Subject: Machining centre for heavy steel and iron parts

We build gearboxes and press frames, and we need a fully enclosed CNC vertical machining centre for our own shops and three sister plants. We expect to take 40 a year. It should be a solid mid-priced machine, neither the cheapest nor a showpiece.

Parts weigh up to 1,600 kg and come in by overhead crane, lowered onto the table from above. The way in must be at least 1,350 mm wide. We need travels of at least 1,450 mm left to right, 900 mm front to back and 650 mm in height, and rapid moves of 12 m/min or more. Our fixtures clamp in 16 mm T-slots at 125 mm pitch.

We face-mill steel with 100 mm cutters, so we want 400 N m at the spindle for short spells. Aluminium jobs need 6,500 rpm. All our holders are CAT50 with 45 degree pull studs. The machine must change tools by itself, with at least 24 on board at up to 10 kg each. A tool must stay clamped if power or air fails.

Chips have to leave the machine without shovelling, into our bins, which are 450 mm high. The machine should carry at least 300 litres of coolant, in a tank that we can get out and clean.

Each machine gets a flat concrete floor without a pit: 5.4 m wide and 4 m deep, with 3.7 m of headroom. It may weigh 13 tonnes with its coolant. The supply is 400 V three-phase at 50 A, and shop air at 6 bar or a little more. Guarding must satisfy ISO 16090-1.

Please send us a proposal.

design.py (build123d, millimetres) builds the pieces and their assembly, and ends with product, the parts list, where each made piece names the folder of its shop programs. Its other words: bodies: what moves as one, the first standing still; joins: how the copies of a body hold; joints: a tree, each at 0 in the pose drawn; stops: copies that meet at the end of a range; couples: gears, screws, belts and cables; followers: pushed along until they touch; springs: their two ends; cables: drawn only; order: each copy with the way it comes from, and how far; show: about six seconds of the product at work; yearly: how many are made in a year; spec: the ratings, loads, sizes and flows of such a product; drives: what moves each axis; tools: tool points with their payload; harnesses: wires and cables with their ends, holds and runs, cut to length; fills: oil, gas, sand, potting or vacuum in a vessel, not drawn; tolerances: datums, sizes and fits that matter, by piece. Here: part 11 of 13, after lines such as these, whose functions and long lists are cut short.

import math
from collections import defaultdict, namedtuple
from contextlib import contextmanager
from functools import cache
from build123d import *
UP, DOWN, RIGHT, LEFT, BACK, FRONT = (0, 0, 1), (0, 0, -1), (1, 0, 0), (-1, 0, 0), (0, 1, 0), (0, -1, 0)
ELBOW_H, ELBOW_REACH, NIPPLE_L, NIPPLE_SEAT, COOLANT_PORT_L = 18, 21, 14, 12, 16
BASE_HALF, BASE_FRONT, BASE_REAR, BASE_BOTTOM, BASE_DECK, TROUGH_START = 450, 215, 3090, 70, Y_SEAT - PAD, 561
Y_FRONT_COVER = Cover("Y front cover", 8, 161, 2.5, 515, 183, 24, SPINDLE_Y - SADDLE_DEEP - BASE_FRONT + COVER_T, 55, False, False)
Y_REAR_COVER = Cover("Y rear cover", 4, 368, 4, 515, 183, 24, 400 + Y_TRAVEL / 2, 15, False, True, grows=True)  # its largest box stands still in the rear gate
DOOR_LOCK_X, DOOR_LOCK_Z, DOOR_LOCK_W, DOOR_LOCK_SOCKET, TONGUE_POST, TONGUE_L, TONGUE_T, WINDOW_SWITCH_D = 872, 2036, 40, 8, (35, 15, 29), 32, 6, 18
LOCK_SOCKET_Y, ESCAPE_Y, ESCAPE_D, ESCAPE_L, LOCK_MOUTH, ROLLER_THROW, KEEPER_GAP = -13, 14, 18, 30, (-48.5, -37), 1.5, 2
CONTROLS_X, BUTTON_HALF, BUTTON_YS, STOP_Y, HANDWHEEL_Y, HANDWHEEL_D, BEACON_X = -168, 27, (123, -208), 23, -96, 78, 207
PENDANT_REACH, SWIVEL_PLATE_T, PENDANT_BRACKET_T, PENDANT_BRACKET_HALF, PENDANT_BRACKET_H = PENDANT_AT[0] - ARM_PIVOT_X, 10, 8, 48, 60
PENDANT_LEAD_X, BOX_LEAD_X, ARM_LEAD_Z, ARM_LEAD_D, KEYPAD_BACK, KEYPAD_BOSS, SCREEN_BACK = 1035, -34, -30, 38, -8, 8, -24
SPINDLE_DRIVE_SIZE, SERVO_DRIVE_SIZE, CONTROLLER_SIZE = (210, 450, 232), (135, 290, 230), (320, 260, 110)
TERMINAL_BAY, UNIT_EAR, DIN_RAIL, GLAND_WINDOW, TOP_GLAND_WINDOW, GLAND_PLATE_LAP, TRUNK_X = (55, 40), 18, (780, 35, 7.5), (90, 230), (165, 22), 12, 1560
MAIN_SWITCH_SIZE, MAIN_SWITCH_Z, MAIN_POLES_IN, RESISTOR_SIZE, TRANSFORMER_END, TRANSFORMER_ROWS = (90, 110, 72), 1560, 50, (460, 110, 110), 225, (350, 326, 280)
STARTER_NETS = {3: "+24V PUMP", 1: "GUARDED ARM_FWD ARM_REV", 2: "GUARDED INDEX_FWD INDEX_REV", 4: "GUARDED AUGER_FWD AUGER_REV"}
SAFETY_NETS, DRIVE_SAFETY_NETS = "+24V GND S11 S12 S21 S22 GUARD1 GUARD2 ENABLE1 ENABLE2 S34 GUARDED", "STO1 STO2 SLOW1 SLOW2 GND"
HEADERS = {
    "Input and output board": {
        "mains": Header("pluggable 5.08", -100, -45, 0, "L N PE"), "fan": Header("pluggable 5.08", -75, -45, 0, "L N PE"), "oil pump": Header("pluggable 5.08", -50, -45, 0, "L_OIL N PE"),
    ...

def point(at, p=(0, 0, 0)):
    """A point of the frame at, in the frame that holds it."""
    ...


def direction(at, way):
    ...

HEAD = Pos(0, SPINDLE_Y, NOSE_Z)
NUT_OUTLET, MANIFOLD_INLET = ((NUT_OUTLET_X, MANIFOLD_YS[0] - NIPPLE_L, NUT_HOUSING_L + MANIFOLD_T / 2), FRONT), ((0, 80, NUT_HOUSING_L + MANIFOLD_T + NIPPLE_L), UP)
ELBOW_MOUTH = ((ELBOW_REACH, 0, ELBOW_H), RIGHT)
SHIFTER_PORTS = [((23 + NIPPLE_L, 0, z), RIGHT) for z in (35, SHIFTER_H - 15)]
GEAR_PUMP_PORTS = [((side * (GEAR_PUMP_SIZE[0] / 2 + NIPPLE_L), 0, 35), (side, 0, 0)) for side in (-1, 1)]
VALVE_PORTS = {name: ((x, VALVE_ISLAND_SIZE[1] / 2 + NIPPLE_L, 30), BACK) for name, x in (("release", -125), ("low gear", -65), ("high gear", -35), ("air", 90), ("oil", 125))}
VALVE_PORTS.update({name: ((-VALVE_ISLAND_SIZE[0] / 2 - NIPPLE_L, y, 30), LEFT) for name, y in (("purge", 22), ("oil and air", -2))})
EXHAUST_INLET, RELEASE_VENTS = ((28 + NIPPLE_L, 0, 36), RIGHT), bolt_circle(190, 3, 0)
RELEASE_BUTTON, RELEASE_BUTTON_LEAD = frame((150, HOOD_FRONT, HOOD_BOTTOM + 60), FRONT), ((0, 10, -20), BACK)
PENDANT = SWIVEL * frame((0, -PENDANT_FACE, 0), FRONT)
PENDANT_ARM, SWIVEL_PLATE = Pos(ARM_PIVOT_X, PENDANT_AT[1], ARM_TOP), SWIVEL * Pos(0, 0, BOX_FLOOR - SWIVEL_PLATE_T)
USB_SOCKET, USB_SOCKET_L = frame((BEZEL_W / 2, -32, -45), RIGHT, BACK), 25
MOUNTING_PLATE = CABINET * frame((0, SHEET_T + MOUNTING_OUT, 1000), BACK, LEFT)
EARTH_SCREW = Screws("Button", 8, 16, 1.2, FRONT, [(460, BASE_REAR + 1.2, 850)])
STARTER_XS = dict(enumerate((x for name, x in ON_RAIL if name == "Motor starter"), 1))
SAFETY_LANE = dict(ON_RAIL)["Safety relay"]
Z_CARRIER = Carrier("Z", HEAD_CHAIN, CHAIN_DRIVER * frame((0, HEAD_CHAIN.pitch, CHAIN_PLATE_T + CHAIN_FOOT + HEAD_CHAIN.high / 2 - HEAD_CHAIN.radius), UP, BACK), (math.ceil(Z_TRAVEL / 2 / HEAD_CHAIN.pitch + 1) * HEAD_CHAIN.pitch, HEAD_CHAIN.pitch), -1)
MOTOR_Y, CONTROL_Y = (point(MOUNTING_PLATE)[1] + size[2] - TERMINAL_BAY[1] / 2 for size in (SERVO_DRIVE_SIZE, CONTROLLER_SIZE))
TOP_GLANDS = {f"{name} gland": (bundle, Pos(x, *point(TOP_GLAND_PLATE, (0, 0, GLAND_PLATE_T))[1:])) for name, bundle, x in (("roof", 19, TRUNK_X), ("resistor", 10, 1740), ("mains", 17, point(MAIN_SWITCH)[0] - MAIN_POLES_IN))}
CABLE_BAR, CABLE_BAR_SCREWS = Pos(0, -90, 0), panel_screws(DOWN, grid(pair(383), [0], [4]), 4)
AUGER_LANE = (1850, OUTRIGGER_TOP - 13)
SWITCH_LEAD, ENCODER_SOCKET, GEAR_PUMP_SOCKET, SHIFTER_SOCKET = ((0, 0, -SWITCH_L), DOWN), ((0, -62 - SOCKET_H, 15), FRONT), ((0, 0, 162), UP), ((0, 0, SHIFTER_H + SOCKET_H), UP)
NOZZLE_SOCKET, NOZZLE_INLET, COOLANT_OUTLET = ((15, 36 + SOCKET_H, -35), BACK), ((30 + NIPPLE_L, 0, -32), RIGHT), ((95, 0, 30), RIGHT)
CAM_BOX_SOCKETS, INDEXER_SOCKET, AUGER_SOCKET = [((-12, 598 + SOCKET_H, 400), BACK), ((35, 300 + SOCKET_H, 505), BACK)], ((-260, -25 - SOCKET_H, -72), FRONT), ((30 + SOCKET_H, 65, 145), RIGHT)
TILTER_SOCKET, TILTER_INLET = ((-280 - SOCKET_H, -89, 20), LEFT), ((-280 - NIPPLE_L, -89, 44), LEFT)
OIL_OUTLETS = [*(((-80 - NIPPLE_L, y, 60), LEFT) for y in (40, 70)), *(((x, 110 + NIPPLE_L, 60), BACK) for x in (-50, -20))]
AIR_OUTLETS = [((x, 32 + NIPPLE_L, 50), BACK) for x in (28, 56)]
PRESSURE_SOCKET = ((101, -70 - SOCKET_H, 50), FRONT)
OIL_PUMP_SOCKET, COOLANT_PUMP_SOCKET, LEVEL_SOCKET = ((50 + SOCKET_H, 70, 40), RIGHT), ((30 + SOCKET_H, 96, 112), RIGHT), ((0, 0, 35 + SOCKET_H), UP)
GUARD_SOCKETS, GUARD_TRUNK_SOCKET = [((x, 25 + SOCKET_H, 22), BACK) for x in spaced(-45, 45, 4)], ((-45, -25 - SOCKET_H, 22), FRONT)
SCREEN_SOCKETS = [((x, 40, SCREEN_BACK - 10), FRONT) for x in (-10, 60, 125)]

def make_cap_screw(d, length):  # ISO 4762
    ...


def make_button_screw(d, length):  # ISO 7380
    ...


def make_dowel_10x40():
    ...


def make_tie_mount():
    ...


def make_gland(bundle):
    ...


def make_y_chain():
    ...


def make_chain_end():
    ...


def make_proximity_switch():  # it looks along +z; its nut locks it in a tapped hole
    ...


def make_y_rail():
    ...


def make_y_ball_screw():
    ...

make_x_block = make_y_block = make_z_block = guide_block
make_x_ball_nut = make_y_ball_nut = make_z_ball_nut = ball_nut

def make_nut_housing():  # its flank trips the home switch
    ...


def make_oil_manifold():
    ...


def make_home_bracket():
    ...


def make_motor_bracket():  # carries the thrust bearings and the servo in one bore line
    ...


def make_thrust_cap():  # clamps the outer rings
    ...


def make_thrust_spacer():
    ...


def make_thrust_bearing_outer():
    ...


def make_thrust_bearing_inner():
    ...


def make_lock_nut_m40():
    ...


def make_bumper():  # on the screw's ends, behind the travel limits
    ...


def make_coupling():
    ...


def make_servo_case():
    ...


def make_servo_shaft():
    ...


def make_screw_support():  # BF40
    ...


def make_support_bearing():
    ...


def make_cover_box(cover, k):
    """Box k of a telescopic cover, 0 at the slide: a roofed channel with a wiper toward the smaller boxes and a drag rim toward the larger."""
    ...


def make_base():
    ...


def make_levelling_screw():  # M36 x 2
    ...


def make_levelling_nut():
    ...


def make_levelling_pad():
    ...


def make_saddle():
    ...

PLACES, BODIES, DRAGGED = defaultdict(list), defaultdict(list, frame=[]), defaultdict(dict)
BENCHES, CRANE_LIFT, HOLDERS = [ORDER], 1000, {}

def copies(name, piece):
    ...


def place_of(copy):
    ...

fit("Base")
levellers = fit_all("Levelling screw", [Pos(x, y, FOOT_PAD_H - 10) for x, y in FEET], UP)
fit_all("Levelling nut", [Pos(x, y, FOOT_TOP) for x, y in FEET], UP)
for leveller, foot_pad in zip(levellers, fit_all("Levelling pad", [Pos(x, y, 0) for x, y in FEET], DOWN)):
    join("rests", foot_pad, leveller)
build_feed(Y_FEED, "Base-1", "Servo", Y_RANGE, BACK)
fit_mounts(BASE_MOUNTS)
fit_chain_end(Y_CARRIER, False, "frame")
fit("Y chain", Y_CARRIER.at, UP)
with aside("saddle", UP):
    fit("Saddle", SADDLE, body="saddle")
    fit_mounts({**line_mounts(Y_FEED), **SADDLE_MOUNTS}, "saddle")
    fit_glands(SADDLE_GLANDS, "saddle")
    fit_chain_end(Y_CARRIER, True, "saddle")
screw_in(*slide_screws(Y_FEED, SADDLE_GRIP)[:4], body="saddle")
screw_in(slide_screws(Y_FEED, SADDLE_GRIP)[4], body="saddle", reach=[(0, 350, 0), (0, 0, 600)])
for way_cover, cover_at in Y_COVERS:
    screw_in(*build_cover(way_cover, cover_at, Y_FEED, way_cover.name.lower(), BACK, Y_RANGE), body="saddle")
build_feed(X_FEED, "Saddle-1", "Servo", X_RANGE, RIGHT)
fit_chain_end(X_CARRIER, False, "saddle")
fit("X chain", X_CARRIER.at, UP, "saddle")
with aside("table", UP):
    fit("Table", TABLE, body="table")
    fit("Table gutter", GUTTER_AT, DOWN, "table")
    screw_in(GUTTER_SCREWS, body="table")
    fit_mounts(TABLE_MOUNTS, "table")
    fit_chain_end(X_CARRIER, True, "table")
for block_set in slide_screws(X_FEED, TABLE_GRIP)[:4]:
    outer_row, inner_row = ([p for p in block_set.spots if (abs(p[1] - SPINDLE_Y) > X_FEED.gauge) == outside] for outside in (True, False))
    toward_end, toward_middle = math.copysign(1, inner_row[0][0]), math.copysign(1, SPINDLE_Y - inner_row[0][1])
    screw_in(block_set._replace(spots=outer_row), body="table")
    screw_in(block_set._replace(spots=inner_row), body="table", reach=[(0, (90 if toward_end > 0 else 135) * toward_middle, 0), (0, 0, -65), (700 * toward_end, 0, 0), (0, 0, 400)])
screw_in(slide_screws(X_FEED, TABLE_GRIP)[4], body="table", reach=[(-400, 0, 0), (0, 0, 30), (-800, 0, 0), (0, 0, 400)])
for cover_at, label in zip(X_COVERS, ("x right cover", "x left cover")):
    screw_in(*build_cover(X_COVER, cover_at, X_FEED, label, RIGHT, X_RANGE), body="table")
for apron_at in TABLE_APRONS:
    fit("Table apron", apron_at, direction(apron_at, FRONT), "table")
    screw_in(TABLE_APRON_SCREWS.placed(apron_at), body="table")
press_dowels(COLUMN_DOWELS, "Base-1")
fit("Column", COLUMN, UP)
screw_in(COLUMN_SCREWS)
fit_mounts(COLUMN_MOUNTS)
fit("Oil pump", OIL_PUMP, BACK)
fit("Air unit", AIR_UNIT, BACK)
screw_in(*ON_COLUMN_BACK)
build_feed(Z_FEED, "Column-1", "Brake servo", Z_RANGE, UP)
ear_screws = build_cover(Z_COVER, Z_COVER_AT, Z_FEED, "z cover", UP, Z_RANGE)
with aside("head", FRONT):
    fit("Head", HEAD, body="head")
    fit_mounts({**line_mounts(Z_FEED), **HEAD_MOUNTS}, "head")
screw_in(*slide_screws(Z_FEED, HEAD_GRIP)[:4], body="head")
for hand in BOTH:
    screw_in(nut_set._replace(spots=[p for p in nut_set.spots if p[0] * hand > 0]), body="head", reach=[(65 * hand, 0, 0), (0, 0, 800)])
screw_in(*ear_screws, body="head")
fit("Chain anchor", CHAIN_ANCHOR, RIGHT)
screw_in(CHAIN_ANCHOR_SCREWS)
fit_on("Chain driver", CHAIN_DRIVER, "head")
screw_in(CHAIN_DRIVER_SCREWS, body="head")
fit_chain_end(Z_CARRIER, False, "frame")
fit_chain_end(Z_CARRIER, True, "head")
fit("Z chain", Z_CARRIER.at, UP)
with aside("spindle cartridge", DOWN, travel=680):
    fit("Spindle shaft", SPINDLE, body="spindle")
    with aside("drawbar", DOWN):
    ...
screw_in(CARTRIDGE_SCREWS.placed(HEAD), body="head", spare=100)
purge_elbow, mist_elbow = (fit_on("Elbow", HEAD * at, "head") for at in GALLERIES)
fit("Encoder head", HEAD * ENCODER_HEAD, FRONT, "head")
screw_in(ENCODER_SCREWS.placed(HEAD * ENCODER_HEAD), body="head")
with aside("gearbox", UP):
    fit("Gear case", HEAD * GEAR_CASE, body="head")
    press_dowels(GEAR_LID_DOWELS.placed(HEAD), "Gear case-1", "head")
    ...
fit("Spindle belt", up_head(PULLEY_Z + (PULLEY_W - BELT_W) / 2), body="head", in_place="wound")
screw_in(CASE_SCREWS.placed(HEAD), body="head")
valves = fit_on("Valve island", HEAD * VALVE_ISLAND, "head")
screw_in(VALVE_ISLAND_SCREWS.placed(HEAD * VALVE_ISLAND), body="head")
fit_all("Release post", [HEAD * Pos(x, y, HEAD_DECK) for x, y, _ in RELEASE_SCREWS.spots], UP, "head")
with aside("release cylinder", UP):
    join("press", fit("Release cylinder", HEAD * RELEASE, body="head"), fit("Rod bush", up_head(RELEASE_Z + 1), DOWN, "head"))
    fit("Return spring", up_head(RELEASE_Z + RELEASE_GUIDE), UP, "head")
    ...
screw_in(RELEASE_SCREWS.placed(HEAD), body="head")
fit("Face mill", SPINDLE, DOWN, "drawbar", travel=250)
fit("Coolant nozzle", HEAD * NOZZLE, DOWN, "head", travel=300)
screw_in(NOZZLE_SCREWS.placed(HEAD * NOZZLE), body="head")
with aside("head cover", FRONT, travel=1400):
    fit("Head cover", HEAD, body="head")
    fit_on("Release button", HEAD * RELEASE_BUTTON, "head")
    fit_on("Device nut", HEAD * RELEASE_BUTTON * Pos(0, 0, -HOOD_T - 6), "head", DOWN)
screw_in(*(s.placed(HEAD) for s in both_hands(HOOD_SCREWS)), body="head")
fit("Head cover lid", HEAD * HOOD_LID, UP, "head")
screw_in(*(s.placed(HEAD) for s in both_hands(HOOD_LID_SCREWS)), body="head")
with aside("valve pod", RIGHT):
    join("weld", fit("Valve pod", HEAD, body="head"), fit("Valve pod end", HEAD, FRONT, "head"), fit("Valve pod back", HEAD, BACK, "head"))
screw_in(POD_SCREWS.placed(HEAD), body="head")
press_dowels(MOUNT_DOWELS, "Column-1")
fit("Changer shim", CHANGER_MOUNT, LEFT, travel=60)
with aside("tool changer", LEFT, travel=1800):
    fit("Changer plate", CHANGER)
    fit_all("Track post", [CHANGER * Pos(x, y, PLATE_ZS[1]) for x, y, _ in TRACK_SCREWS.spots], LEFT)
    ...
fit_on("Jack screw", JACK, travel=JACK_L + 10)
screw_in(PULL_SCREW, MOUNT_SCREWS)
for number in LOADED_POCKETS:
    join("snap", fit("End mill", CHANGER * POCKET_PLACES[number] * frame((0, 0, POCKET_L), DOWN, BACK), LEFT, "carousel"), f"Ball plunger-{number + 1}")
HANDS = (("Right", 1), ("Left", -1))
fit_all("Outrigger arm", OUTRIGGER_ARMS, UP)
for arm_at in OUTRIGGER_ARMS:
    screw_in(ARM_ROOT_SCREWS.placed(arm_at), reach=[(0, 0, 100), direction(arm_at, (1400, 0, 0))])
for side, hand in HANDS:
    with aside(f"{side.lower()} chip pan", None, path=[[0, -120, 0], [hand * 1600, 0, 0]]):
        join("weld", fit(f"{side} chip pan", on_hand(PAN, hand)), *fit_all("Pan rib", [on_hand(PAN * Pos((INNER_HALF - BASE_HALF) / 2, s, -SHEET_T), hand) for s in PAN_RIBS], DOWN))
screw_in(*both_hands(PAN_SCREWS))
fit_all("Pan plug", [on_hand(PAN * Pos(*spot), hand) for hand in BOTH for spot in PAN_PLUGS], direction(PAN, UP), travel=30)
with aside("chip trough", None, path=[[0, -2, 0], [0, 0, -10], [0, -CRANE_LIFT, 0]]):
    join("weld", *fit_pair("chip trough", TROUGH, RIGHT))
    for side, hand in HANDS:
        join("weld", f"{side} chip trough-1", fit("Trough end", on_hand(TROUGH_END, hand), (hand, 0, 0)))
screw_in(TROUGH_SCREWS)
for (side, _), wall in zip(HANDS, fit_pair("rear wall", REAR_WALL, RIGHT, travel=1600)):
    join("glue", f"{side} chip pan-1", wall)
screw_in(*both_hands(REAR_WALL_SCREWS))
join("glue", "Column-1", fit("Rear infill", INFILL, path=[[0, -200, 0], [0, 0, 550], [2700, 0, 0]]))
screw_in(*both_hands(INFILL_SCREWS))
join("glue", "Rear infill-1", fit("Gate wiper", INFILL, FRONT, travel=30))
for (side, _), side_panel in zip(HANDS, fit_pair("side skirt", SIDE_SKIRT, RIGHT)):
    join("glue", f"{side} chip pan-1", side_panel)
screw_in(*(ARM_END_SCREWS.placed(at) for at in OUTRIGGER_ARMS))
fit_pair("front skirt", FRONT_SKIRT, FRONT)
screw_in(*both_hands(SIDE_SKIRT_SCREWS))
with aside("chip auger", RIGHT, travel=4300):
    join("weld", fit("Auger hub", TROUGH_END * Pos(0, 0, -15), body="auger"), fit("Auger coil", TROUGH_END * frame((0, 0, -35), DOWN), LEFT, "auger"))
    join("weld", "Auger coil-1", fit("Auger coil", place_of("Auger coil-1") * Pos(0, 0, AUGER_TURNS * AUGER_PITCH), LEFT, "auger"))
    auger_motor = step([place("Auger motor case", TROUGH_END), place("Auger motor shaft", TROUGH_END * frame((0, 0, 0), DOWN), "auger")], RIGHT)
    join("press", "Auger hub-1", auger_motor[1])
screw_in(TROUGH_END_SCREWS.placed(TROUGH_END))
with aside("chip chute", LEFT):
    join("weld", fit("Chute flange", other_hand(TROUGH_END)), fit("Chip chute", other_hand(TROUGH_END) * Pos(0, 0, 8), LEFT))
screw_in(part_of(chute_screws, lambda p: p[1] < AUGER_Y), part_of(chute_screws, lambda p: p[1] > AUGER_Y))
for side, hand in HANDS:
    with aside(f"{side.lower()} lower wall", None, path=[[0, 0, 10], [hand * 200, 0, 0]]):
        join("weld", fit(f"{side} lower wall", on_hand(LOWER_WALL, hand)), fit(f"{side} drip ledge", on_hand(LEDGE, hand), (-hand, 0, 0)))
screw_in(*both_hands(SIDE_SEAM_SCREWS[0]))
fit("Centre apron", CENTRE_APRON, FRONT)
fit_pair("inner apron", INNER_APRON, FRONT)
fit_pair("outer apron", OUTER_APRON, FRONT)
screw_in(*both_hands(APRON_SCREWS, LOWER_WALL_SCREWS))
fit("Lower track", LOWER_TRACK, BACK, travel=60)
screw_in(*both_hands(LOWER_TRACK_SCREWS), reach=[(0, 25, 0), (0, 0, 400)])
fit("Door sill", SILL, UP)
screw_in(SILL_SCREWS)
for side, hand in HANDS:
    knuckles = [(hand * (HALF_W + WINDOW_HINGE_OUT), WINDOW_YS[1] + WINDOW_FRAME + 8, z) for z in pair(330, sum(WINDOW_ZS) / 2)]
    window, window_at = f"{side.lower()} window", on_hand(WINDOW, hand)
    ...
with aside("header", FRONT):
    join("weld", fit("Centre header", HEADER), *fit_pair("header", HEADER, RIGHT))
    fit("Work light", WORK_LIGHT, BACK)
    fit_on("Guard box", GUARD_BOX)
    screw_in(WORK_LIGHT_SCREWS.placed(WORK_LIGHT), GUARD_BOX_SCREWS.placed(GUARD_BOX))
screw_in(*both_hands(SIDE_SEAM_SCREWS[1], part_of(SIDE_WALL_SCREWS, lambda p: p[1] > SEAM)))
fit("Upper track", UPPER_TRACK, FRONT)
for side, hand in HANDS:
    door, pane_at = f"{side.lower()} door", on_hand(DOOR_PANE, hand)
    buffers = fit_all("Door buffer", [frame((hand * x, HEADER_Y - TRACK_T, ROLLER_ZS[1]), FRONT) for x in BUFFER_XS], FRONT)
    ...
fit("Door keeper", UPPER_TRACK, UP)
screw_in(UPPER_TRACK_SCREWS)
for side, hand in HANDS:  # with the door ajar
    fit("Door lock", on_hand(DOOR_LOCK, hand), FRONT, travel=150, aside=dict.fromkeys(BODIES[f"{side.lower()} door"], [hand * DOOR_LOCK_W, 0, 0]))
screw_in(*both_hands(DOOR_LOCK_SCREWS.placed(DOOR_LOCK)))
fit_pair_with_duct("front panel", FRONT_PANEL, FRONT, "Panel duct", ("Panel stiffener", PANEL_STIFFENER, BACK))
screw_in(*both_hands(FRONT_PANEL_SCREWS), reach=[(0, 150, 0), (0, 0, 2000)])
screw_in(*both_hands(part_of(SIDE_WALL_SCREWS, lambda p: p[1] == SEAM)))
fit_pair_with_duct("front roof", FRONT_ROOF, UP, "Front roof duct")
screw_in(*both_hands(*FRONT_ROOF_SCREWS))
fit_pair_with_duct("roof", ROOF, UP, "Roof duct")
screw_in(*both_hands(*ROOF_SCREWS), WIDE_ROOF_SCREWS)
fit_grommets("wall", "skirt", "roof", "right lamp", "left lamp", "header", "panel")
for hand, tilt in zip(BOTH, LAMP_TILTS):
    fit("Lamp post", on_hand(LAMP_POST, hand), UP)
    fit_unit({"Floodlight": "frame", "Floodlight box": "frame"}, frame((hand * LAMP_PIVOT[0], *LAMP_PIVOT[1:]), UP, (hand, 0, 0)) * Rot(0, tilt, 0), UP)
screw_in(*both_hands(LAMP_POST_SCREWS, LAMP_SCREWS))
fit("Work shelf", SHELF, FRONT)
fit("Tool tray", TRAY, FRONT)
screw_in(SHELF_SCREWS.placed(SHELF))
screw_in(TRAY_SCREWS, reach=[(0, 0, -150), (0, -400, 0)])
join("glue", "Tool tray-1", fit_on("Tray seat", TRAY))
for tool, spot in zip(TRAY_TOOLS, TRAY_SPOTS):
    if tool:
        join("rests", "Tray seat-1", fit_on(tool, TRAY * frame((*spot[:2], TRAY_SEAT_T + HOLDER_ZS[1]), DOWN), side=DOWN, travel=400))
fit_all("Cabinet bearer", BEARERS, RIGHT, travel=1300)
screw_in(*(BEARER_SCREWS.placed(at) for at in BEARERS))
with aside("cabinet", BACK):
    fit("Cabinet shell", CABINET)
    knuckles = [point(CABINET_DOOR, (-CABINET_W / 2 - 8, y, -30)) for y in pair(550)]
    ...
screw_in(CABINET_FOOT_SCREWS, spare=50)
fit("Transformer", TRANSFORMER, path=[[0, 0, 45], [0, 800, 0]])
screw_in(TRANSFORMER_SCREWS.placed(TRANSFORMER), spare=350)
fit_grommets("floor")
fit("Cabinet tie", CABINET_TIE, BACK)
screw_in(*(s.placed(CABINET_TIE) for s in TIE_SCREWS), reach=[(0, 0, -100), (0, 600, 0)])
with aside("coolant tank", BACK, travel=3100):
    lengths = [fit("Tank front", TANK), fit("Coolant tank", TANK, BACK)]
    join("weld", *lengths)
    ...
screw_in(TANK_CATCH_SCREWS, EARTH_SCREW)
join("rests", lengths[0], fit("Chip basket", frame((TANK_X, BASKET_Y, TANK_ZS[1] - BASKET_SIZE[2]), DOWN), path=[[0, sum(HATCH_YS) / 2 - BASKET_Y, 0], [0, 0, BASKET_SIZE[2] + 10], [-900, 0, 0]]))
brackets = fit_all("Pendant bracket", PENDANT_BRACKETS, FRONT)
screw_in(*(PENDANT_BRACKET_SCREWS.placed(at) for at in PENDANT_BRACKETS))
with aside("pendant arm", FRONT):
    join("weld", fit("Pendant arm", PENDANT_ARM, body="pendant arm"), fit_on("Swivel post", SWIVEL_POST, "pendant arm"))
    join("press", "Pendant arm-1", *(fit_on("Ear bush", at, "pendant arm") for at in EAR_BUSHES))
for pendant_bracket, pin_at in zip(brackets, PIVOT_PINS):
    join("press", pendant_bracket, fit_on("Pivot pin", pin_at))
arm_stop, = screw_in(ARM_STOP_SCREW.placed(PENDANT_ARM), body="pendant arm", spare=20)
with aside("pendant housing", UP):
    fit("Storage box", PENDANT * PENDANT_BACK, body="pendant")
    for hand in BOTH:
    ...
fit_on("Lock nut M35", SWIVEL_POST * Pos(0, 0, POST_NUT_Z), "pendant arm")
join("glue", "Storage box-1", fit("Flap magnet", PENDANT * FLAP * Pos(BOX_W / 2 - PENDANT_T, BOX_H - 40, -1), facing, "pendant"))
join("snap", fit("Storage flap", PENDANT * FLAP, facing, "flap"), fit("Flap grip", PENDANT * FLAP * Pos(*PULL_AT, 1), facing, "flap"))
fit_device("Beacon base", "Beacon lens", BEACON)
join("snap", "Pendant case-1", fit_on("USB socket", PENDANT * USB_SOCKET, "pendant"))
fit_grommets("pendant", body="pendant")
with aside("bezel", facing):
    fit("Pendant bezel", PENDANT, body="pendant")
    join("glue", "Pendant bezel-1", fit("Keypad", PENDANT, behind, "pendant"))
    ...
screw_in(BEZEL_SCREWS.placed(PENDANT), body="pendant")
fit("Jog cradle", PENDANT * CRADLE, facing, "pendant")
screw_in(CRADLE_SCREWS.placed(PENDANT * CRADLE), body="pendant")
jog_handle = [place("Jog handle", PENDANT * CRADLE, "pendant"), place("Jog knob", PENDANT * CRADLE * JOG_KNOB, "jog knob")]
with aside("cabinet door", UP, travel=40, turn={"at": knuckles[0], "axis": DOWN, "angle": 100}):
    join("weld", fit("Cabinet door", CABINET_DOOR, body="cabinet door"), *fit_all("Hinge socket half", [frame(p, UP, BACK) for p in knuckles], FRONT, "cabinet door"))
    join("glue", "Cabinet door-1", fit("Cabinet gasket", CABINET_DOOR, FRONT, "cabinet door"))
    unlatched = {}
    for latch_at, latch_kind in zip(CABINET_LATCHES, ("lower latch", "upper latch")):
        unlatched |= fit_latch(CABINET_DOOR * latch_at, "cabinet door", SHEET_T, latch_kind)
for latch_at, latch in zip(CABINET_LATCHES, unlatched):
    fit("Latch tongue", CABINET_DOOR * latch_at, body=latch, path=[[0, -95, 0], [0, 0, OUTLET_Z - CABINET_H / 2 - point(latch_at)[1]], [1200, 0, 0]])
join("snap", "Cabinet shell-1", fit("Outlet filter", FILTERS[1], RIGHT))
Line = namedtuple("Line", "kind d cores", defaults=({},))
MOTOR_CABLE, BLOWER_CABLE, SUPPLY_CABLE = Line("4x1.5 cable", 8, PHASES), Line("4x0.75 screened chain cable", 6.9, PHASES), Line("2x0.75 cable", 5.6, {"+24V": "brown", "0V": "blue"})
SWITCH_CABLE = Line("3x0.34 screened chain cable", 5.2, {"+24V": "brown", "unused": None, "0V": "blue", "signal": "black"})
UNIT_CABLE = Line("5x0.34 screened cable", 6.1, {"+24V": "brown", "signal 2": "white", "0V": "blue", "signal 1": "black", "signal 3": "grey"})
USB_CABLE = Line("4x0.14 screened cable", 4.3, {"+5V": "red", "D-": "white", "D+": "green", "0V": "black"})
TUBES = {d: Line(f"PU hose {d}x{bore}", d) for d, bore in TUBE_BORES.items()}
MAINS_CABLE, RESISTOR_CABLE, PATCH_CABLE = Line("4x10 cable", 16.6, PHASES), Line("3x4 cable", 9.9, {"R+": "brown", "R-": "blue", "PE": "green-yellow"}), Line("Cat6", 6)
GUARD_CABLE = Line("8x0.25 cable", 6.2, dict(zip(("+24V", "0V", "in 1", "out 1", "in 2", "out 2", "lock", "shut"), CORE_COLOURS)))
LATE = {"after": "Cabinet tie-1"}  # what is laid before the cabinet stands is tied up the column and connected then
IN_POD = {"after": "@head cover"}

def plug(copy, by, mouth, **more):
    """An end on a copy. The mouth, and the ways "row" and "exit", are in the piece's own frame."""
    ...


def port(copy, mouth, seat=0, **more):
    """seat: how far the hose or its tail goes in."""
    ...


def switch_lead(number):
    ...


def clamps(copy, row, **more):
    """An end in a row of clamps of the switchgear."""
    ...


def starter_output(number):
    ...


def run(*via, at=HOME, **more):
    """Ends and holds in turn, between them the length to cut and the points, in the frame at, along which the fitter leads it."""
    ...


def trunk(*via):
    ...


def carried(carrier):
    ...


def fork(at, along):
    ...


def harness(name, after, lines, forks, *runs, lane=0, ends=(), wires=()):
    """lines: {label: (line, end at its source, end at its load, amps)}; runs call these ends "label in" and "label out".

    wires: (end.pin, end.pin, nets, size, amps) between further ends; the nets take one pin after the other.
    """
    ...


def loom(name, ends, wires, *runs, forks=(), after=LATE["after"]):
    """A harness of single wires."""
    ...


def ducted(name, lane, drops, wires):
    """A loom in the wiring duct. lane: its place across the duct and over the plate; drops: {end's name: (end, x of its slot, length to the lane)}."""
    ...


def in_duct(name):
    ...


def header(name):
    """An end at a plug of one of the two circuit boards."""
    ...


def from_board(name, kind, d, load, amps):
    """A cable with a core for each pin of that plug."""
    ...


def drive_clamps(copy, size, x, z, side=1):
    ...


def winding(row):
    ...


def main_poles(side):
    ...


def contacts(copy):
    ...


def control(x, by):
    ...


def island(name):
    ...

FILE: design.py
harness("Head air and oil", "@release cylinder",
        {"air": (TUBES[12], port("Air unit-1", AIR_OUTLETS[0], NIPPLE_SEAT), port(valves, VALVE_PORTS["air"], NIPPLE_SEAT)), "mist": (TUBES[4], port("Oil pump-1", OIL_OUTLETS[2]), port(valves, VALVE_PORTS["oil"])),
         "way": (TUBES[4], port("Oil pump-1", OIL_OUTLETS[3]), port("Oil manifold-3", MANIFOLD_INLET, after="@Z screw unit"))}, {},
        run("air in", 822, (-250, 3120, 2200), "air back"), run("mist in", 1025, (-120, 3130, 2200), "air back"), run("way in", 1065, (-150, 3130, 2215), "air back"),
        trunk("air back", 1095, (470, 3115, 2250), (478, 2640, 2280), "Z chain fixed"), carried(Z_CARRIER),
        trunk("Z chain moving", 435, (470, 2270, 2900), (300, 2230, 2825), "pod air"),
        run("Z chain moving", 300, (465, 2335, 2970), "plate top", 215, (135, 2400, 2965), "plate back 1", 245, "plate back 2", 270, (115, 2415, 2530), (0, 2410, 2535), "way out"),
        run("pod air", 472, (230, 1790, 2850), "air out"), run("pod air", 405, (228, 1815, 2810), "mist out"), lane=2)
harness("Coolant", IN_POD["after"], {"hose": (TUBES[25], port("Coolant pump-1", COOLANT_OUTLET, COOLANT_PORT_L, after="@coolant tank"), port("Coolant nozzle-1", NOZZLE_INLET, NIPPLE_SEAT))}, {},
        run("hose in", 2045, (-950, 2690, 290), (-860, 2850, 750), (-430, 2850, 1600), "coolant side", 1245, (-422, 2860, 2290), (-450, 3140, 2310), (0, 3112, 2310), "coolant back", 1055, (502, 3120, 2310), (502, 2630, 2330), "Z chain fixed"),
        carried(Z_CARRIER), run("Z chain moving", 1080, (490, 2295, 2540), (300, 2190, 2519), "pod coolant", 1057, (305, 1335, 2510), (345, 1240, 1997), "hose out"), lane=3)

# On the head
for title, line, source, load, amps, *via in (
        ("Release air", TUBES[12], port(valves, VALVE_PORTS["release"], NIPPLE_SEAT), {**port("Exhaust valve-1", EXHAUST_INLET, NIPPLE_SEAT), "on": "Release lid-1", "drawn": "Exhaust valve-1"}, 0, 480, (224, 170, 880), (160, 20, 810)),
        ("Low gear air", TUBES[6], port(valves, VALVE_PORTS["low gear"]), port(shifter[0], SHIFTER_PORTS[0]), 0, 150, (200, 275, 860)),
        ("High gear air", TUBES[6], port(valves, VALVE_PORTS["high gear"]), port(shifter[0], SHIFTER_PORTS[1]), 0, 245, (215, 290, 925)),
        ("Purge air", TUBES[6], port(valves, VALVE_PORTS["purge"]), port(purge_elbow, ELBOW_MOUTH), 0, 485, (224, 90, 700), (190, -30, 520)),
        ("Spindle oil and air", TUBES[6], port(valves, VALVE_PORTS["oil and air"]), port(mist_elbow, ELBOW_MOUTH, after=mist_elbow), 0, 400, (224, 130, 680), (180, 50, 520)),
        ("Gear oil suction", TUBES[6], port(suction_elbow, ELBOW_MOUTH), port("Gear oil pump-1", GEAR_PUMP_PORTS[0]), 0, 235),
        ("Gear oil feed", TUBES[6], port("Gear oil pump-1", GEAR_PUMP_PORTS[1]), port(feed_elbow, ELBOW_MOUTH), 0, 275, (-205, 580, 770)),
        ("Gear oil pump", SUPPLY_CABLE, island("pump"), plug("Gear oil pump-1", "M12 4", GEAR_PUMP_SOCKET), 1.3, 690, (335, 560, 735), (190, 660, 735), (120, 835, 725), (-50, 835, 725)),
        ("Gear switches", UNIT_CABLE, island("gear"), plug(shifter[0], "M12 5", SHIFTER_SOCKET), 0.02, 620, (345, 440, 780), (320, 260, 1030), (150, 235, 1048)),
        ("Nozzle motor", UNIT_CABLE, island("nozzle"), plug("Coolant nozzle-1", "M12 5", NOZZLE_SOCKET), 0.4, 1130, (352, 480, 690), (352, 40, 470), (340, 70, 80), (220, 70, 55))):
    harness(title, "Coolant nozzle-1", {"line": (line, source, load, amps)}, {}, run("line in", *via, "line out", at=HEAD))
harness("Release switches", "Coolant nozzle-1", {label: (SWITCH_CABLE, island(label), switch_lead(k), 0.02) for k, label in enumerate(("clamped", "released"), 4)}, {},
        run("clamped in", 635, (355, 450, 740), (300, 180, 830), "lid", 490, (-200, 160, 830), (-185, -5, 665), "clamped out", at=HEAD),
        run("released in", 685, (375, 450, 715), (320, 170, 820), "lid", 510, (-215, 170, 825), (-195, 20, 650), "released out", at=HEAD))
harness("Release button", IN_POD["after"], {"line": (SWITCH_CABLE, island("button"), plug("Release button-1", "lead", RELEASE_BUTTON_LEAD), 0.02)}, {},
        run("line in", 600, (345, 400, 700), (290, 230, 670), (250, 150, 650), "hood button", 570, (245, -130, 550), (160, -216, 400), "line out", at=HEAD))

# Tool changer and chip auger
harness("Tool changer", "@pocket track",
        {"arm": (MOTOR_CABLE, starter_output(1), plug(cam_box[0], "M17 4", CAM_BOX_SOCKETS[0], after=cam_box[0]), 1.9),
         "index": (MOTOR_CABLE, starter_output(2), plug(indexer[0], "M17 4", INDEXER_SOCKET), 1.1),
         "cams": (UNIT_CABLE, control(-20, "pluggable 3.81 5"), plug(cam_box[0], "M12 5", CAM_BOX_SOCKETS[1], after=cam_box[0]), 0.06),
         "tilt": (UNIT_CABLE, control(-47, "pluggable 3.81 5"), plug(tilter[0], "M12 5", TILTER_SOCKET), 0.1),
         "count": (SWITCH_CABLE, control(-73, "pluggable 3.81 4"), switch_lead(6), 0.02),
         "first": (SWITCH_CABLE, control(-100, "pluggable 3.81 4"), switch_lead(7), 0.02),
         "air": (TUBES[6], port("Air unit-1", AIR_OUTLETS[1], **LATE), port(tilter[0], TILTER_INLET))},
        {"control": fork((1285, CONTROL_Y, 1200), DOWN), "shroud": fork((-485, 1560, 2880), LEFT)},
        run("cams in", 155, "control"), run("tilt in", 150, "control"), run("count in", 150, "control"), run("first in", 155, "control"),
        run("arm in", 585, (1380, CONTROL_Y, 895), "changer gland"), run("index in", 645, (1430, CONTROL_Y, 885), "changer gland"),
        trunk("control", 630, (1260, CONTROL_Y, 905), "changer gland", 1545, (830, 2690, 880), (730, 2900, 970), (425, 2930, 1600), "changer side", 1150, (419, 2940, 2830), (445, 3135, 2860),
              "changer back 1", 405, "changer back 2", 555, (-440, 3130, 2860), "bracket 1", 685, "bracket 2", 405, "bracket 3", 230, (-405, 1560, 2880), "shroud"),
        run("air in", 1315, (-345, 3175, 2300), (-440, 3135, 2810), "bracket 1"),
        trunk("bracket 2", 290, (-410, 2020, 2885), (-312, 1960, 2890), "rib 1", 270, "rib 2"), run("rib 2", 260, (-345, 2020, 2345), "arm out"), run("rib 2", 390, (-305, 1945, 2444), "cams out"),
        run("bracket 3", 560, (-378, 1590, 2862), "index out"),
        run("shroud", 465, (-540, 1560, 2880), (-505, 1330, 3114), "count out"), run("shroud", 430, (-540, 1560, 2880), (-505, 1330, 3060), "first out"),
        trunk("shroud", 335, (-545, 1560, 2880), (-495, 1548, 2700), "plate"), run("plate", 265, (-490, 1400, 2480), "tilt out"), run("plate", 285, (-488, 1520, 2490), (-505, 1425, 2425), "air out"))
harness("Chip auger", LATE["after"], {"motor": (MOTOR_CABLE, starter_output(4), plug(auger_motor[0], "M17 4", AUGER_SOCKET), 0.8)}, {},
        run("motor in", 575, "floor grommet", 590, (AUGER_LANE[0], 2745, 250), "wall grommet", 475, "arm 2", 1350, "arm 1", 325, (1860, 310, AUGER_LANE[1]), "skirt grommet", 305, (2075, 305, 250), (2085, 300, 365), "motor out"))

# Cabinet: from the mains to the drives
harness("Mains", LATE["after"], {"supply": (MAINS_CABLE, {"by": "open", "at": point(TOP_GLANDS["mains gland"][1], (0, 0, 220)), "out": DOWN}, main_poles(1), 40)}, {}, run("supply in", 210, "mains gland", 495, "supply out"))
harness("Primary", LATE["after"], {"supply": (MAINS_CABLE, main_poles(-1), winding(0), 40)}, {}, run("supply in", 930, (1845, 2760, 1130), (1620, 2760, 835), "supply out"))
loom("Secondary", {"winding": winding(1), "contactor": clamps("Contactor-1", "lower"), "earth": clamps("Earth block-1", "supply")},
     [("winding.1", "contactor.1", "1L1 1L2 1L3", "10 mm2", 38), ("winding.4", "earth.1", "PE", "10 mm2", 0)],
     run("winding", 325, (1630, 2735, 798), "fork", cover="ties"), run("fork", 105, "contactor"), run("fork", 130, "earth"), forks={"fork": fork((1690, 2680, 920), UP)})
loom("Contactor link", {"first": clamps("Contactor-1", "upper"), "second": clamps("Contactor-2", "upper")}, [("first.1", "second.1", "2L1 2L2 2L3", "10 mm2", 38)],
     run("first", 300, (-305, -205, 100), "second", at=MOUNTING_PLATE))
loom("Drive supply", {"contactor": clamps("Contactor-2", "lower"), "earth": clamps("Earth block-1", "drives"), "drive": drive_clamps("Spindle drive-1", SPINDLE_DRIVE_SIZE, 0, 120, -1)},
     [("contactor.1", "drive.1", "3L1 3L2 3L3", "10 mm2", 38), ("earth.1", "drive.4", "PE", "10 mm2", 0)],
     run("contactor", 560, (-335, -545, 135), (-330, -430, 172), "fork", at=MOUNTING_PLATE, cover="ties"), run("earth", 230, "fork"), trunk("fork", 195, "drive"), forks={"fork": fork(point(MOUNTING_PLATE, (-270, -135, 125)), UP)}, after="Cable bar-1")
IN_LINE = [("Spindle drive-1", SPINDLE_DRIVE_SIZE, 95), *((f"Servo drive-{k}", SERVO_DRIVE_SIZE, 30) for k in (1, 2, 3))]
for axis_name, (feeding, feeding_size, out_x), (fed, fed_size, in_x) in zip("XYZ", IN_LINE, IN_LINE[1:]):
    loom(f"{axis_name} DC link", {"out": drive_clamps(feeding, feeding_size, out_x - 15, 110), "in": drive_clamps(fed, fed_size, -in_x - 10, 110)}, [("out.1", "in.1", "DC+ DC- PE", "6 mm2", 25)],
         run("out", 175, (-95, 185, 110), "in", at=place_of(fed)))
    sockets_at = [plug(drive, "RJ45", ((x, size[1] / 2 - 70, size[2]), UP), row=RIGHT) for drive, size, x in ((fed, fed_size, -in_x), (feeding, feeding_size, out_x))]
    harness(f"{axis_name} drive bus", LATE["after"], {"bus": (PATCH_CABLE, *sockets_at)}, {}, run("bus in", 170, (-82, 75, 305), "bus out", at=place_of(fed)))
harness("Controller bus", LATE["after"], {"bus": (PATCH_CABLE, *(plug(unit, "RJ45", ((30, 75, size[2]), UP), row=RIGHT) for unit, size in (("Controller-1", CONTROLLER_SIZE), ("Servo drive-3", SERVO_DRIVE_SIZE))))}, {},
        run("bus in", 560, (215, 90, 270), (310, 360, 310), "bus out", at=MOUNTING_PLATE))
harness("Braking", LATE["after"], {"brake": (RESISTOR_CABLE, drive_clamps("Spindle drive-1", SPINDLE_DRIVE_SIZE, -45, 172.5), plug("Braking resistor-1", "lead", ((RESISTOR_SIZE[0] / 2, 0, 55), RIGHT)), 9)}, {},
        run("brake in", 160, "resistor gland", 345, (1720, 2785, 2190), "brake out"))

# Cabinet: starters and control
loom("Starter feed", {"contactor": clamps("Contactor-2", "tap"), "breaker": clamps("Motor breaker-1", "line")}, [("contactor.1", "breaker.1", "3L1 3L2 3L3", "4 mm2", 4.2)],
     run("contactor", 340, (-310, -540, 25), (-200, -540, 22), "breaker", at=MOUNTING_PLATE, cover="ties"))
loom("Control feed", {"winding": winding(2), "breaker": clamps("Control breaker-1", "line")}, [("winding.1", "breaker.1", "1L 1N", "1.5 mm2", 2.3)], run("winding", 415, (1530, 2735, 752), (1550, 2628, 840), "breaker", cover="ties"))
ducted("Starter supply", (-8, 46), {"breaker": (clamps("Motor breaker-1", "load"), -175, 64), "earth": (clamps("Earth block-1", "starters"), -225, 69), **{f"starter {k}": (clamps(f"Motor starter-{k}", "line"), x, 58) for k, x in STARTER_XS.items()}},
       [*((f"{a}.1", f"starter {k}.{pin}", nets, "1.5 mm2", 3.4) for k in (3, 4) for a, pin, nets in (("breaker", 1, "4L1 4L2 4L3"), ("earth", 4, "PE"))),
        *((f"starter {k + 1}.1", f"starter {k}.1", "4L1 4L2 4L3 PE", "1.5 mm2", 3) for k in (1, 2))])
ducted("Control supply", (0, 33), {"board": (header("mains"), -200, 80), "earth": (clamps("Earth block-1", "control"), -225, 73), "breaker": (clamps("Control breaker-1", "load"), -125, 72), "supply": (clamps("Power supply-1", "line"), 225, 51)},
       [(f"{a}.1", f"{b}.{pin}", nets, "1.5 mm2", amps) for b, amps in (("board", 1), ("supply", 1.3)) for a, pin, nets in (("breaker", 1, "L N"), ("earth", 3, "PE"))])
ducted("24 V", (9, 44), {"board": (header("supply"), -125, 70), "supply": (clamps("Power supply-1", "load"), 225, 60)}, [("supply.1", "board.1", "GND +24V_IN", "1.5 mm2", 6.5)])
ducted("Starter control", (-8, 20), {"board": (header("starters"), -75, 86), **{f"starter {k}": (clamps(f"Motor starter-{k}", "control"), x, 58) for k, x in STARTER_XS.items()}},
       [(f"board.{len(' '.join(list(STARTER_NETS.values())[:k]).split()) + 1}", f"starter {number}.1", nets, "0.75 mm2", 0.02) for k, (number, nets) in enumerate(STARTER_NETS.items())])
ducted("Safety circuit", (8, 20), {"board": (header("safety"), -25, 70), "relay": (clamps("Safety relay-1", "circuits"), SAFETY_LANE, 75),
                                   **{label: (clamps(f"Contactor-{k}", "coil and mirror"), x, 64) for label, k, x in (("first", 1, -275), ("second", 2, -325))}},
       [(*ends, "0.75 mm2", 0.9) for ends in (("board.1", "relay.1", SAFETY_NETS), ("relay.13", "first.1", "COIL1 GND S33"), ("relay.16", "second.1", "COIL2"), ("first.2", "second.2", "GND"),
                                              ("first.4", "second.3", "MIRROR"), ("second.4", "board.13", "DROPPED"))])
loom("Drive safety", {"relay": clamps("Safety relay-1", "drives"), "spindle": plug("Spindle drive-1", "pluggable 3.81 5", ((SPINDLE_DRIVE_SIZE[0] / 2, -135, 165), RIGHT), row=UP),
                      **{f"servo {k}": plug(f"Servo drive-{k}", "pluggable 3.81 5", ((0, UNIT_EAR - SERVO_DRIVE_SIZE[1] / 2, 165), FRONT), row=RIGHT) for k in (1, 2, 3)}},
     [(f"{a}.1", f"{b}.1", DRIVE_SAFETY_NETS, "AWG22", 0.05) for a, b in (("relay", "servo 1"), ("servo 1", "spindle"), ("relay", "servo 2"), ("servo 2", "servo 3"))],
     trunk("relay", 285, "bar", 165, "fork"), trunk("fork", 130, "left"), trunk("fork", 85, "right"), run("left", 95, "servo 1"), run("left", 145, "spindle"), run("right", 85, "servo 2"), trunk("right", 230, "servo 3"),
     forks={"bar": {"tie": "Cable bar-1", "at": point(MOUNTING_PLATE * CABLE_BAR, (SAFETY_LANE, 0, 190.5)), "along": UP},
            **{label: fork(point(MOUNTING_PLATE, (x, y, 165)), along) for label, x, y, along in (("fork", SAFETY_LANE, 65, UP), ("left", -15, 120, RIGHT), ("right", 120, 120, UP))}})
loom("Controller supply", {"board": header("controller"), "controller": plug("Controller-1", "pluggable 3.81 4", ((-CONTROLLER_SIZE[0] / 2, 30, 50), LEFT), row=BACK)},
     [("board.1", "controller.1", "+24V GND", "1.5 mm2", 2.5), ("board.3", "controller.3", "BUS_A BUS_B", "AWG22", 0.05)], run("board", 90, "controller", cover="twisted"))
harness("Fan", LATE["after"], {"fan": from_board("fan", "3x0.75 cable", 5.7, plug("Filter fan-1", "lead", ((0, 90, -60), BACK)), 0.2)}, {},
        run("fan in", 550, (-200, -228, 20), (-380, -230, 30), (-420, -330, 110), "fan out", at=MOUNTING_PLATE))

# Pumps, and the earth of the castings
harness("Pumps", "@coolant tank",
        {"coolant": (MOTOR_CABLE, clamps("Motor starter-3", "load"), plug("Coolant pump-1", "M17 4", COOLANT_PUMP_SOCKET, fitted_in_place=True), 1.9),
         "level": (SWITCH_CABLE, {**control(30, "pluggable 3.81 4"), "after": "@coolant tank"}, plug("Level sensor-1", "M12 4", LEVEL_SOCKET, fitted_in_place=True), 0.02),
         "pressure": (SWITCH_CABLE, {**control(5, "pluggable 3.81 4"), "after": "@coolant tank"}, plug("Air unit-1", "M12 4", PRESSURE_SOCKET, fitted_in_place=True), 0.02),
         "oil": from_board("oil pump", "3x0.75 cable", 5.7, plug("Oil pump-1", "M17 3", OIL_PUMP_SOCKET, fitted_in_place=True), 0.15)}, {"fork": fork((1330, MOTOR_Y, 930), LEFT)},
        run("coolant in", 280, (1470, 2730, 940), "fork"), run("earth", 445, (1600, 2700, 935), "fork"), run("oil in", 570, (1555, 2655, 1240), (1475, 2665, 1160), (1475, 2715, 990), "fork"),
        trunk("fork", 420, "pump gland", 585, (830, 2830, 930), (760, 3110, 930), "pump back 1", 1015, (140, 3145, 930), "pump back 2"), run("pump back 1", 200, (480, 3105, 925), "column"),
        run("pump back 2", 680, (-470, 3120, 1020), (-400, 3130, 1430), "oil out"), run("pump back 2", 1280, (-780, 3110, 900), (-1080, 2800, 400), "coolant out"),
        run("level in", 770, (1195, CONTROL_Y, 1090), (1400, 2720, 1010), (1420, 2780, 950), "fork"), run("pump back 2", 1310, (-800, 3130, 920), (-1190, 2860, 520), "level out"),
        run("pressure in", 740, (1220, CONTROL_Y, 1105), (1405, 2720, 1020), (1425, 2780, 955), "fork"), run("pump back 2", 860, (-480, 3135, 1020), (-430, 3160, 1450), "pressure out"),
        ends={"earth": clamps("Earth block-1", "column"), "column": {"on": "Column-1", "by": "ring M8", "at": (EARTH_SCREW.spots[0][0], BASE_REAR, EARTH_SCREW.spots[0][2]), "out": UP, "row": BACK}},
        wires=[("earth.1", "column.1", "PE", "10 mm2", 0)])

# Lamps, guards and pendant
PENDANT_OPEN, BEZEL_BUILT = HOLDERS["pendant grommet"], f"Device nut-{len(PLACES['Device nut'])}"
GUARD_LEADS = {"left window": plug("Window switch-2", "lead", SWITCH_LEAD), **{f"{side} door": plug(f"Door lock-{k}", "M12 8", ((0, LOCK_SOCKET_Y, -DOOR_LOCK_SOCKET), DOWN)) for side, k in (("left", 2), ("right", 1))}}
harness("Enclosure", PENDANT_OPEN,
        {**{f"{side.lower()} lamp": from_board(f"{side.lower()} lamp", "3x0.75 cable", 5.7, plug(f"Floodlight-{k}", "ferrule", ((-50, 50 * hand, -2), (0, hand, 0)), row=RIGHT, pitch=4), 0.3) for k, (side, hand) in enumerate(HANDS, 1)},
         "light": from_board("work light", "2x0.75 cable", 5.6, plug("Work light-1", "lead", ((325, 0, 47), RIGHT)), 1),
         "guards": from_board("guards", "8x0.5 cable", 7.6, plug("Guard box-1", "M12 8", GUARD_TRUNK_SOCKET, fitted_in_place=True), 0.9),
         "pendant": from_board("pendant", "10x0.34 cable", 7.6, {**header("cabinet"), "fitted_in_place": True}, 1.1),
         "screen": (PATCH_CABLE, plug("Controller-1", "RJ45", ((-CONTROLLER_SIZE[0] / 2, 85, 50), LEFT), row=BACK), plug("Screen housing-1", "RJ45", SCREEN_SOCKETS[0], row=RIGHT, fitted_in_place=True)),
         "jog": from_board("jog handle", "10x0.14 cable", 5.7, plug("Cord socket-1", "lead", ((0, 0, -14), DOWN)), 0.1),
         **{label: (GUARD_CABLE, plug("Guard box-1", "M12 8", mouth, fitted_in_place=True), lead, 0.4) for mouth, (label, lead) in zip(GUARD_SOCKETS, GUARD_LEADS.items())}}, {},
        run("right lamp in", 265, (-150, 15, 20), "riser", at=MOUNTING_PLATE), run("left lamp in", 250, (-145, 15, 20), "riser", at=MOUNTING_PLATE), run("screen in", 265, (-110, 60, 35), "riser", at=MOUNTING_PLATE),
        run("light in", 245, "riser"), run("pendant in", 250, "riser"), run("guards in", 265, "riser"),
        trunk("riser", 520, (TRUNK_X, 2755, 1940), "roof gland", 600, (TRUNK_X, 2700, 2320), "roof grommet", 108, "roof duct 1"), in_duct("Roof duct"),
        run("roof duct 2", 330, (1610, 730, 2330), "guards out"), trunk("roof duct 2", 690, (1550, 750, 2290), (1530, 712, 1960), "ledge 1", 270, "ledge 2", 210, "ledge 3"),
        trunk("ledge 3", 455, "ledge 4", 445, "ledge 5", 445, "ledge 6", 435, "ledge 7"), run("ledge 7", 485, "ledge 8", 485, "ledge 9", 225, (-1770, 735, 1890), "left window out"),
        run("left window in", 355, (1590, 705, 1930), "ledge 1"), run("left door in", 380, (1615, 705, 1930), "ledge 1"), run("right door in", 460, (1640, 705, 1930), "ledge 1"),
        run("ledge 3", 215, (865, 765, 1990), "right door out"), run("ledge 7", 235, (-855, 765, 1990), "left door out"), run("ledge 3", 275, (820, 725, 1970), "light out"),
        run("ledge 3", 375, (850, 735, 1960), (850, 745, 2110), "right lamp grommet", 200, "right lamp out"), run("ledge 7", 345, (-835, 735, 1960), (-845, 745, 2110), "left lamp grommet", 205, "left lamp out"),
        run("ledge 2", 305, (1050, 745, 1960), (PENDANT_LEAD_X, 750, 2040), "header grommet", 115, "front roof duct 1"), in_duct("Front roof duct"),
        run("front roof duct 2", 245, (PENDANT_LEAD_X, 32, 1975), "panel duct 1"), in_duct("Panel duct"),

        run("panel duct 2", 745, (105, 143, 25), (35, 146, -22), (0, 118, ARM_LEAD_Z), (10, 45, -35), (65, 0, -42), (160, 0, -52), (207, 0, -15), (PENDANT_REACH, 0, 40), "pendant grommet", at=PENDANT_ARM),
        run("pendant grommet", 365, (0, -215, -62), (150, -195, -55), (160, -125, -30), "pendant out", at=PENDANT), run("pendant grommet", 330, (-85, -130, -72), "screen out", at=PENDANT),
        run("jog out", 165, "pendant grommet", 170, (-20, -150, -70), "jog in", at=PENDANT))
harness("Right window", PENDANT_OPEN, {"switch": (GUARD_CABLE, plug("Guard box-1", "M12 8", GUARD_SOCKETS[3]), plug("Window switch-1", "lead", SWITCH_LEAD), 0.05)}, {}, run("switch in", 425, (1720, 745, 1860), "switch out"))
loom("Beacon", {"board": header("beacon"), "lamp": plug("Beacon base-1", "lead", ((0, 0, -14), DOWN))}, [("board.1", "lamp.1", "+24V RED GREEN", "AWG22", 0.13)],
     run("board", 415, (110, -50, -65), (205, 100, -65), "lamp", at=PENDANT, cover="sleeve"), after=PENDANT_OPEN)
harness("USB", PENDANT_OPEN, {"lead": (USB_CABLE, plug("Screen housing-1", "JST XH 4", SCREEN_SOCKETS[2], row=RIGHT), plug("USB socket-1", "lead", ((0, 0, -USB_SOCKET_L), DOWN)), 0.5)}, {}, run("lead in", 140, "lead out"))
harness("Keys", BEZEL_BUILT, {"tail": (Line("ribbon 24-way", 1, {}), plug("Keypad-1", "lead", ((20, -215, KEYPAD_BACK), DOWN), row=RIGHT), {**header("keys"), "exit": direction(PENDANT, FRONT)})}, {},
        run("tail in", 70, "tail out"))
for title, load, length, over in (("handwheel", contacts("Handwheel body-1"), 155, (-110, -96, -70)), ("stop", contacts("Stop body-1"), 205, (-110, -20, -70)),
                                  ("screen", plug("Screen housing-1", "JST XH 4", SCREEN_SOCKETS[1], row=RIGHT), 125, (56, -45, -48))):
    loom(title.capitalize(), {"board": header(title), "unit": load}, [("board.1", "unit.1", HEADERS["Keypad board"][title].nets, "AWG22", 0.85 if title == "screen" else 0.05)],
         run("board", length, over, "unit", at=PENDANT, cover="twisted"), after=BEZEL_BUILT)
for title, numbers, length, parting in (("power buttons", (1, 3), 250, (CONTROLS_X, BUTTON_YS[0] - 45, -68)), ("cycle buttons", (2, 4), 145, (CONTROLS_X, BUTTON_YS[1] + 45, -68))):
    circuits = HEADERS["Keypad board"][title].nets.split()
    loom(title.capitalize(), {"board": header(title), **{colour: contacts(f"Button body-{k}") for colour, k in zip(("green", "red"), numbers)}},
         [("board.1", "green.1", " ".join(circuits[:2]), "AWG22", 0.02), ("board.3", "red.1", " ".join(circuits[2:]), "AWG22", 0.02)],
         run("board", length, "fork", cover="twisted"), run("fork", 65, "green"), run("fork", 65, "red"), forks={"fork": fork(point(PENDANT, parting), UP)}, after=BEZEL_BUILT)

if __name__ == "__main__":
    assembly = Compound(children=[
        *copies("Base", make_base()),  # Base
        *copies("Levelling screw", make_levelling_screw()),  # Levelling screw
        *copies("Levelling nut", make_levelling_nut()),  # Levelling nut
        *copies("Levelling pad", make_levelling_pad()),  # Levelling pad
        *copies("Y rail", make_y_rail()),  # Y rail
        *copies("Cap screw M12x40", make_cap_screw(12, 40)),  # Cap screw M12x40
        *copies("Y block", make_y_block()),  # Y block
        *copies("Dowel 10x40", make_dowel_10x40()),  # Dowel 10x40
        *copies("Motor bracket", make_motor_bracket()),  # Motor bracket
        *copies("Home bracket", make_home_bracket()),  # Home bracket
        *copies("Cap screw M6x16", make_cap_screw(6, 16)),  # Cap screw M6x16
        *copies("Proximity switch", make_proximity_switch()),  # Proximity switch
        *copies("Thrust bearing outer", make_thrust_bearing_outer()),  # Thrust bearing outer
        *copies("Thrust bearing inner", make_thrust_bearing_inner()),  # Thrust bearing inner
        *copies("Thrust cap", make_thrust_cap()),  # Thrust cap
        *copies("Cap screw M8x25", make_cap_screw(8, 25)),  # Cap screw M8x25
        *copies("Y ball screw", make_y_ball_screw()),  # Y ball screw
        *copies("Y ball nut", make_y_ball_nut()),  # Y ball nut
        *copies("Nut housing", make_nut_housing()),  # Nut housing
        *copies("Oil manifold", make_oil_manifold()),  # Oil manifold
        *copies("Cap screw M10x35", make_cap_screw(10, 35)),  # Cap screw M10x35
        *copies("Cap screw M6x30", make_cap_screw(6, 30)),  # Cap screw M6x30
        *copies("Bumper", make_bumper()),  # Bumper
        *copies("Thrust spacer", make_thrust_spacer()),  # Thrust spacer
        *copies("Lock nut M40", make_lock_nut_m40()),  # Lock nut M40
        *copies("Coupling", make_coupling()),  # Coupling
        *copies("Servo case", make_servo_case()),  # Servo case
        *copies("Servo shaft", make_servo_shaft()),  # Servo shaft
        *copies("Cap screw M12x35", make_cap_screw(12, 35)),  # Cap screw M12x35
        *copies("Screw support", make_screw_support()),  # Screw support
        *copies("Support bearing", make_support_bearing()),  # Support bearing
        *copies("Cap screw M12x45", make_cap_screw(12, 45)),  # Cap screw M12x45
        *copies("Cap screw M16x120", make_cap_screw(16, 120)),  # Cap screw M16x120
        *copies("Tie mount", make_tie_mount()),  # Tie mount
        *copies("Chain end", make_chain_end()),  # Chain end
        *copies("Button screw M6x16", make_button_screw(6, 16)),  # Button screw M6x16
        *copies("Y chain", make_y_chain()),  # Y chain
        *copies("Saddle", make_saddle()),  # Saddle
        *copies("Gland 17", make_gland(17)),  # Gland 17
        *copies("Gland 4", make_gland(4)),  # Gland 4
        *copies("Cap screw M12x50", make_cap_screw(12, 50)),  # Cap screw M12x50
        *copies("Y front cover box 1", make_cover_box(Y_FRONT_COVER, 0)),  # Y front cover box 1
        *copies("Y front cover box 2", make_cover_box(Y_FRONT_COVER, 1)),  # Y front cover box 2
        *copies("Y front cover box 3", make_cover_box(Y_FRONT_COVER, 2)),  # Y front cover box 3
        *copies("Y front cover box 4", make_cover_box(Y_FRONT_COVER, 3)),  # Y front cover box 4
        *copies("Y front cover box 5", make_cover_box(Y_FRONT_COVER, 4)),  # Y front cover box 5
        *copies("Y front cover box 6", make_cover_box(Y_FRONT_COVER, 5)),  # Y front cover box 6
        *copies("Y front cover box 7", make_cover_box(Y_FRONT_COVER, 6)),  # Y front cover box 7
        *copies("Y front cover box 8", make_cover_box(Y_FRONT_COVER, 7)),  # Y front cover box 8
        *copies("Y rear cover box 1", make_cover_box(Y_REAR_COVER, 0)),  # Y rear cover box 1
        *copies("Y rear cover box 2", make_cover_box(Y_REAR_COVER, 1)),  # Y rear cover box 2
        *copies("Y rear cover box 3", make_cover_box(Y_REAR_COVER, 2)),  # Y rear cover box 3
        *copies("Y rear cover box 4", make_cover_box(Y_REAR_COVER, 3)),  # Y rear cover box 4
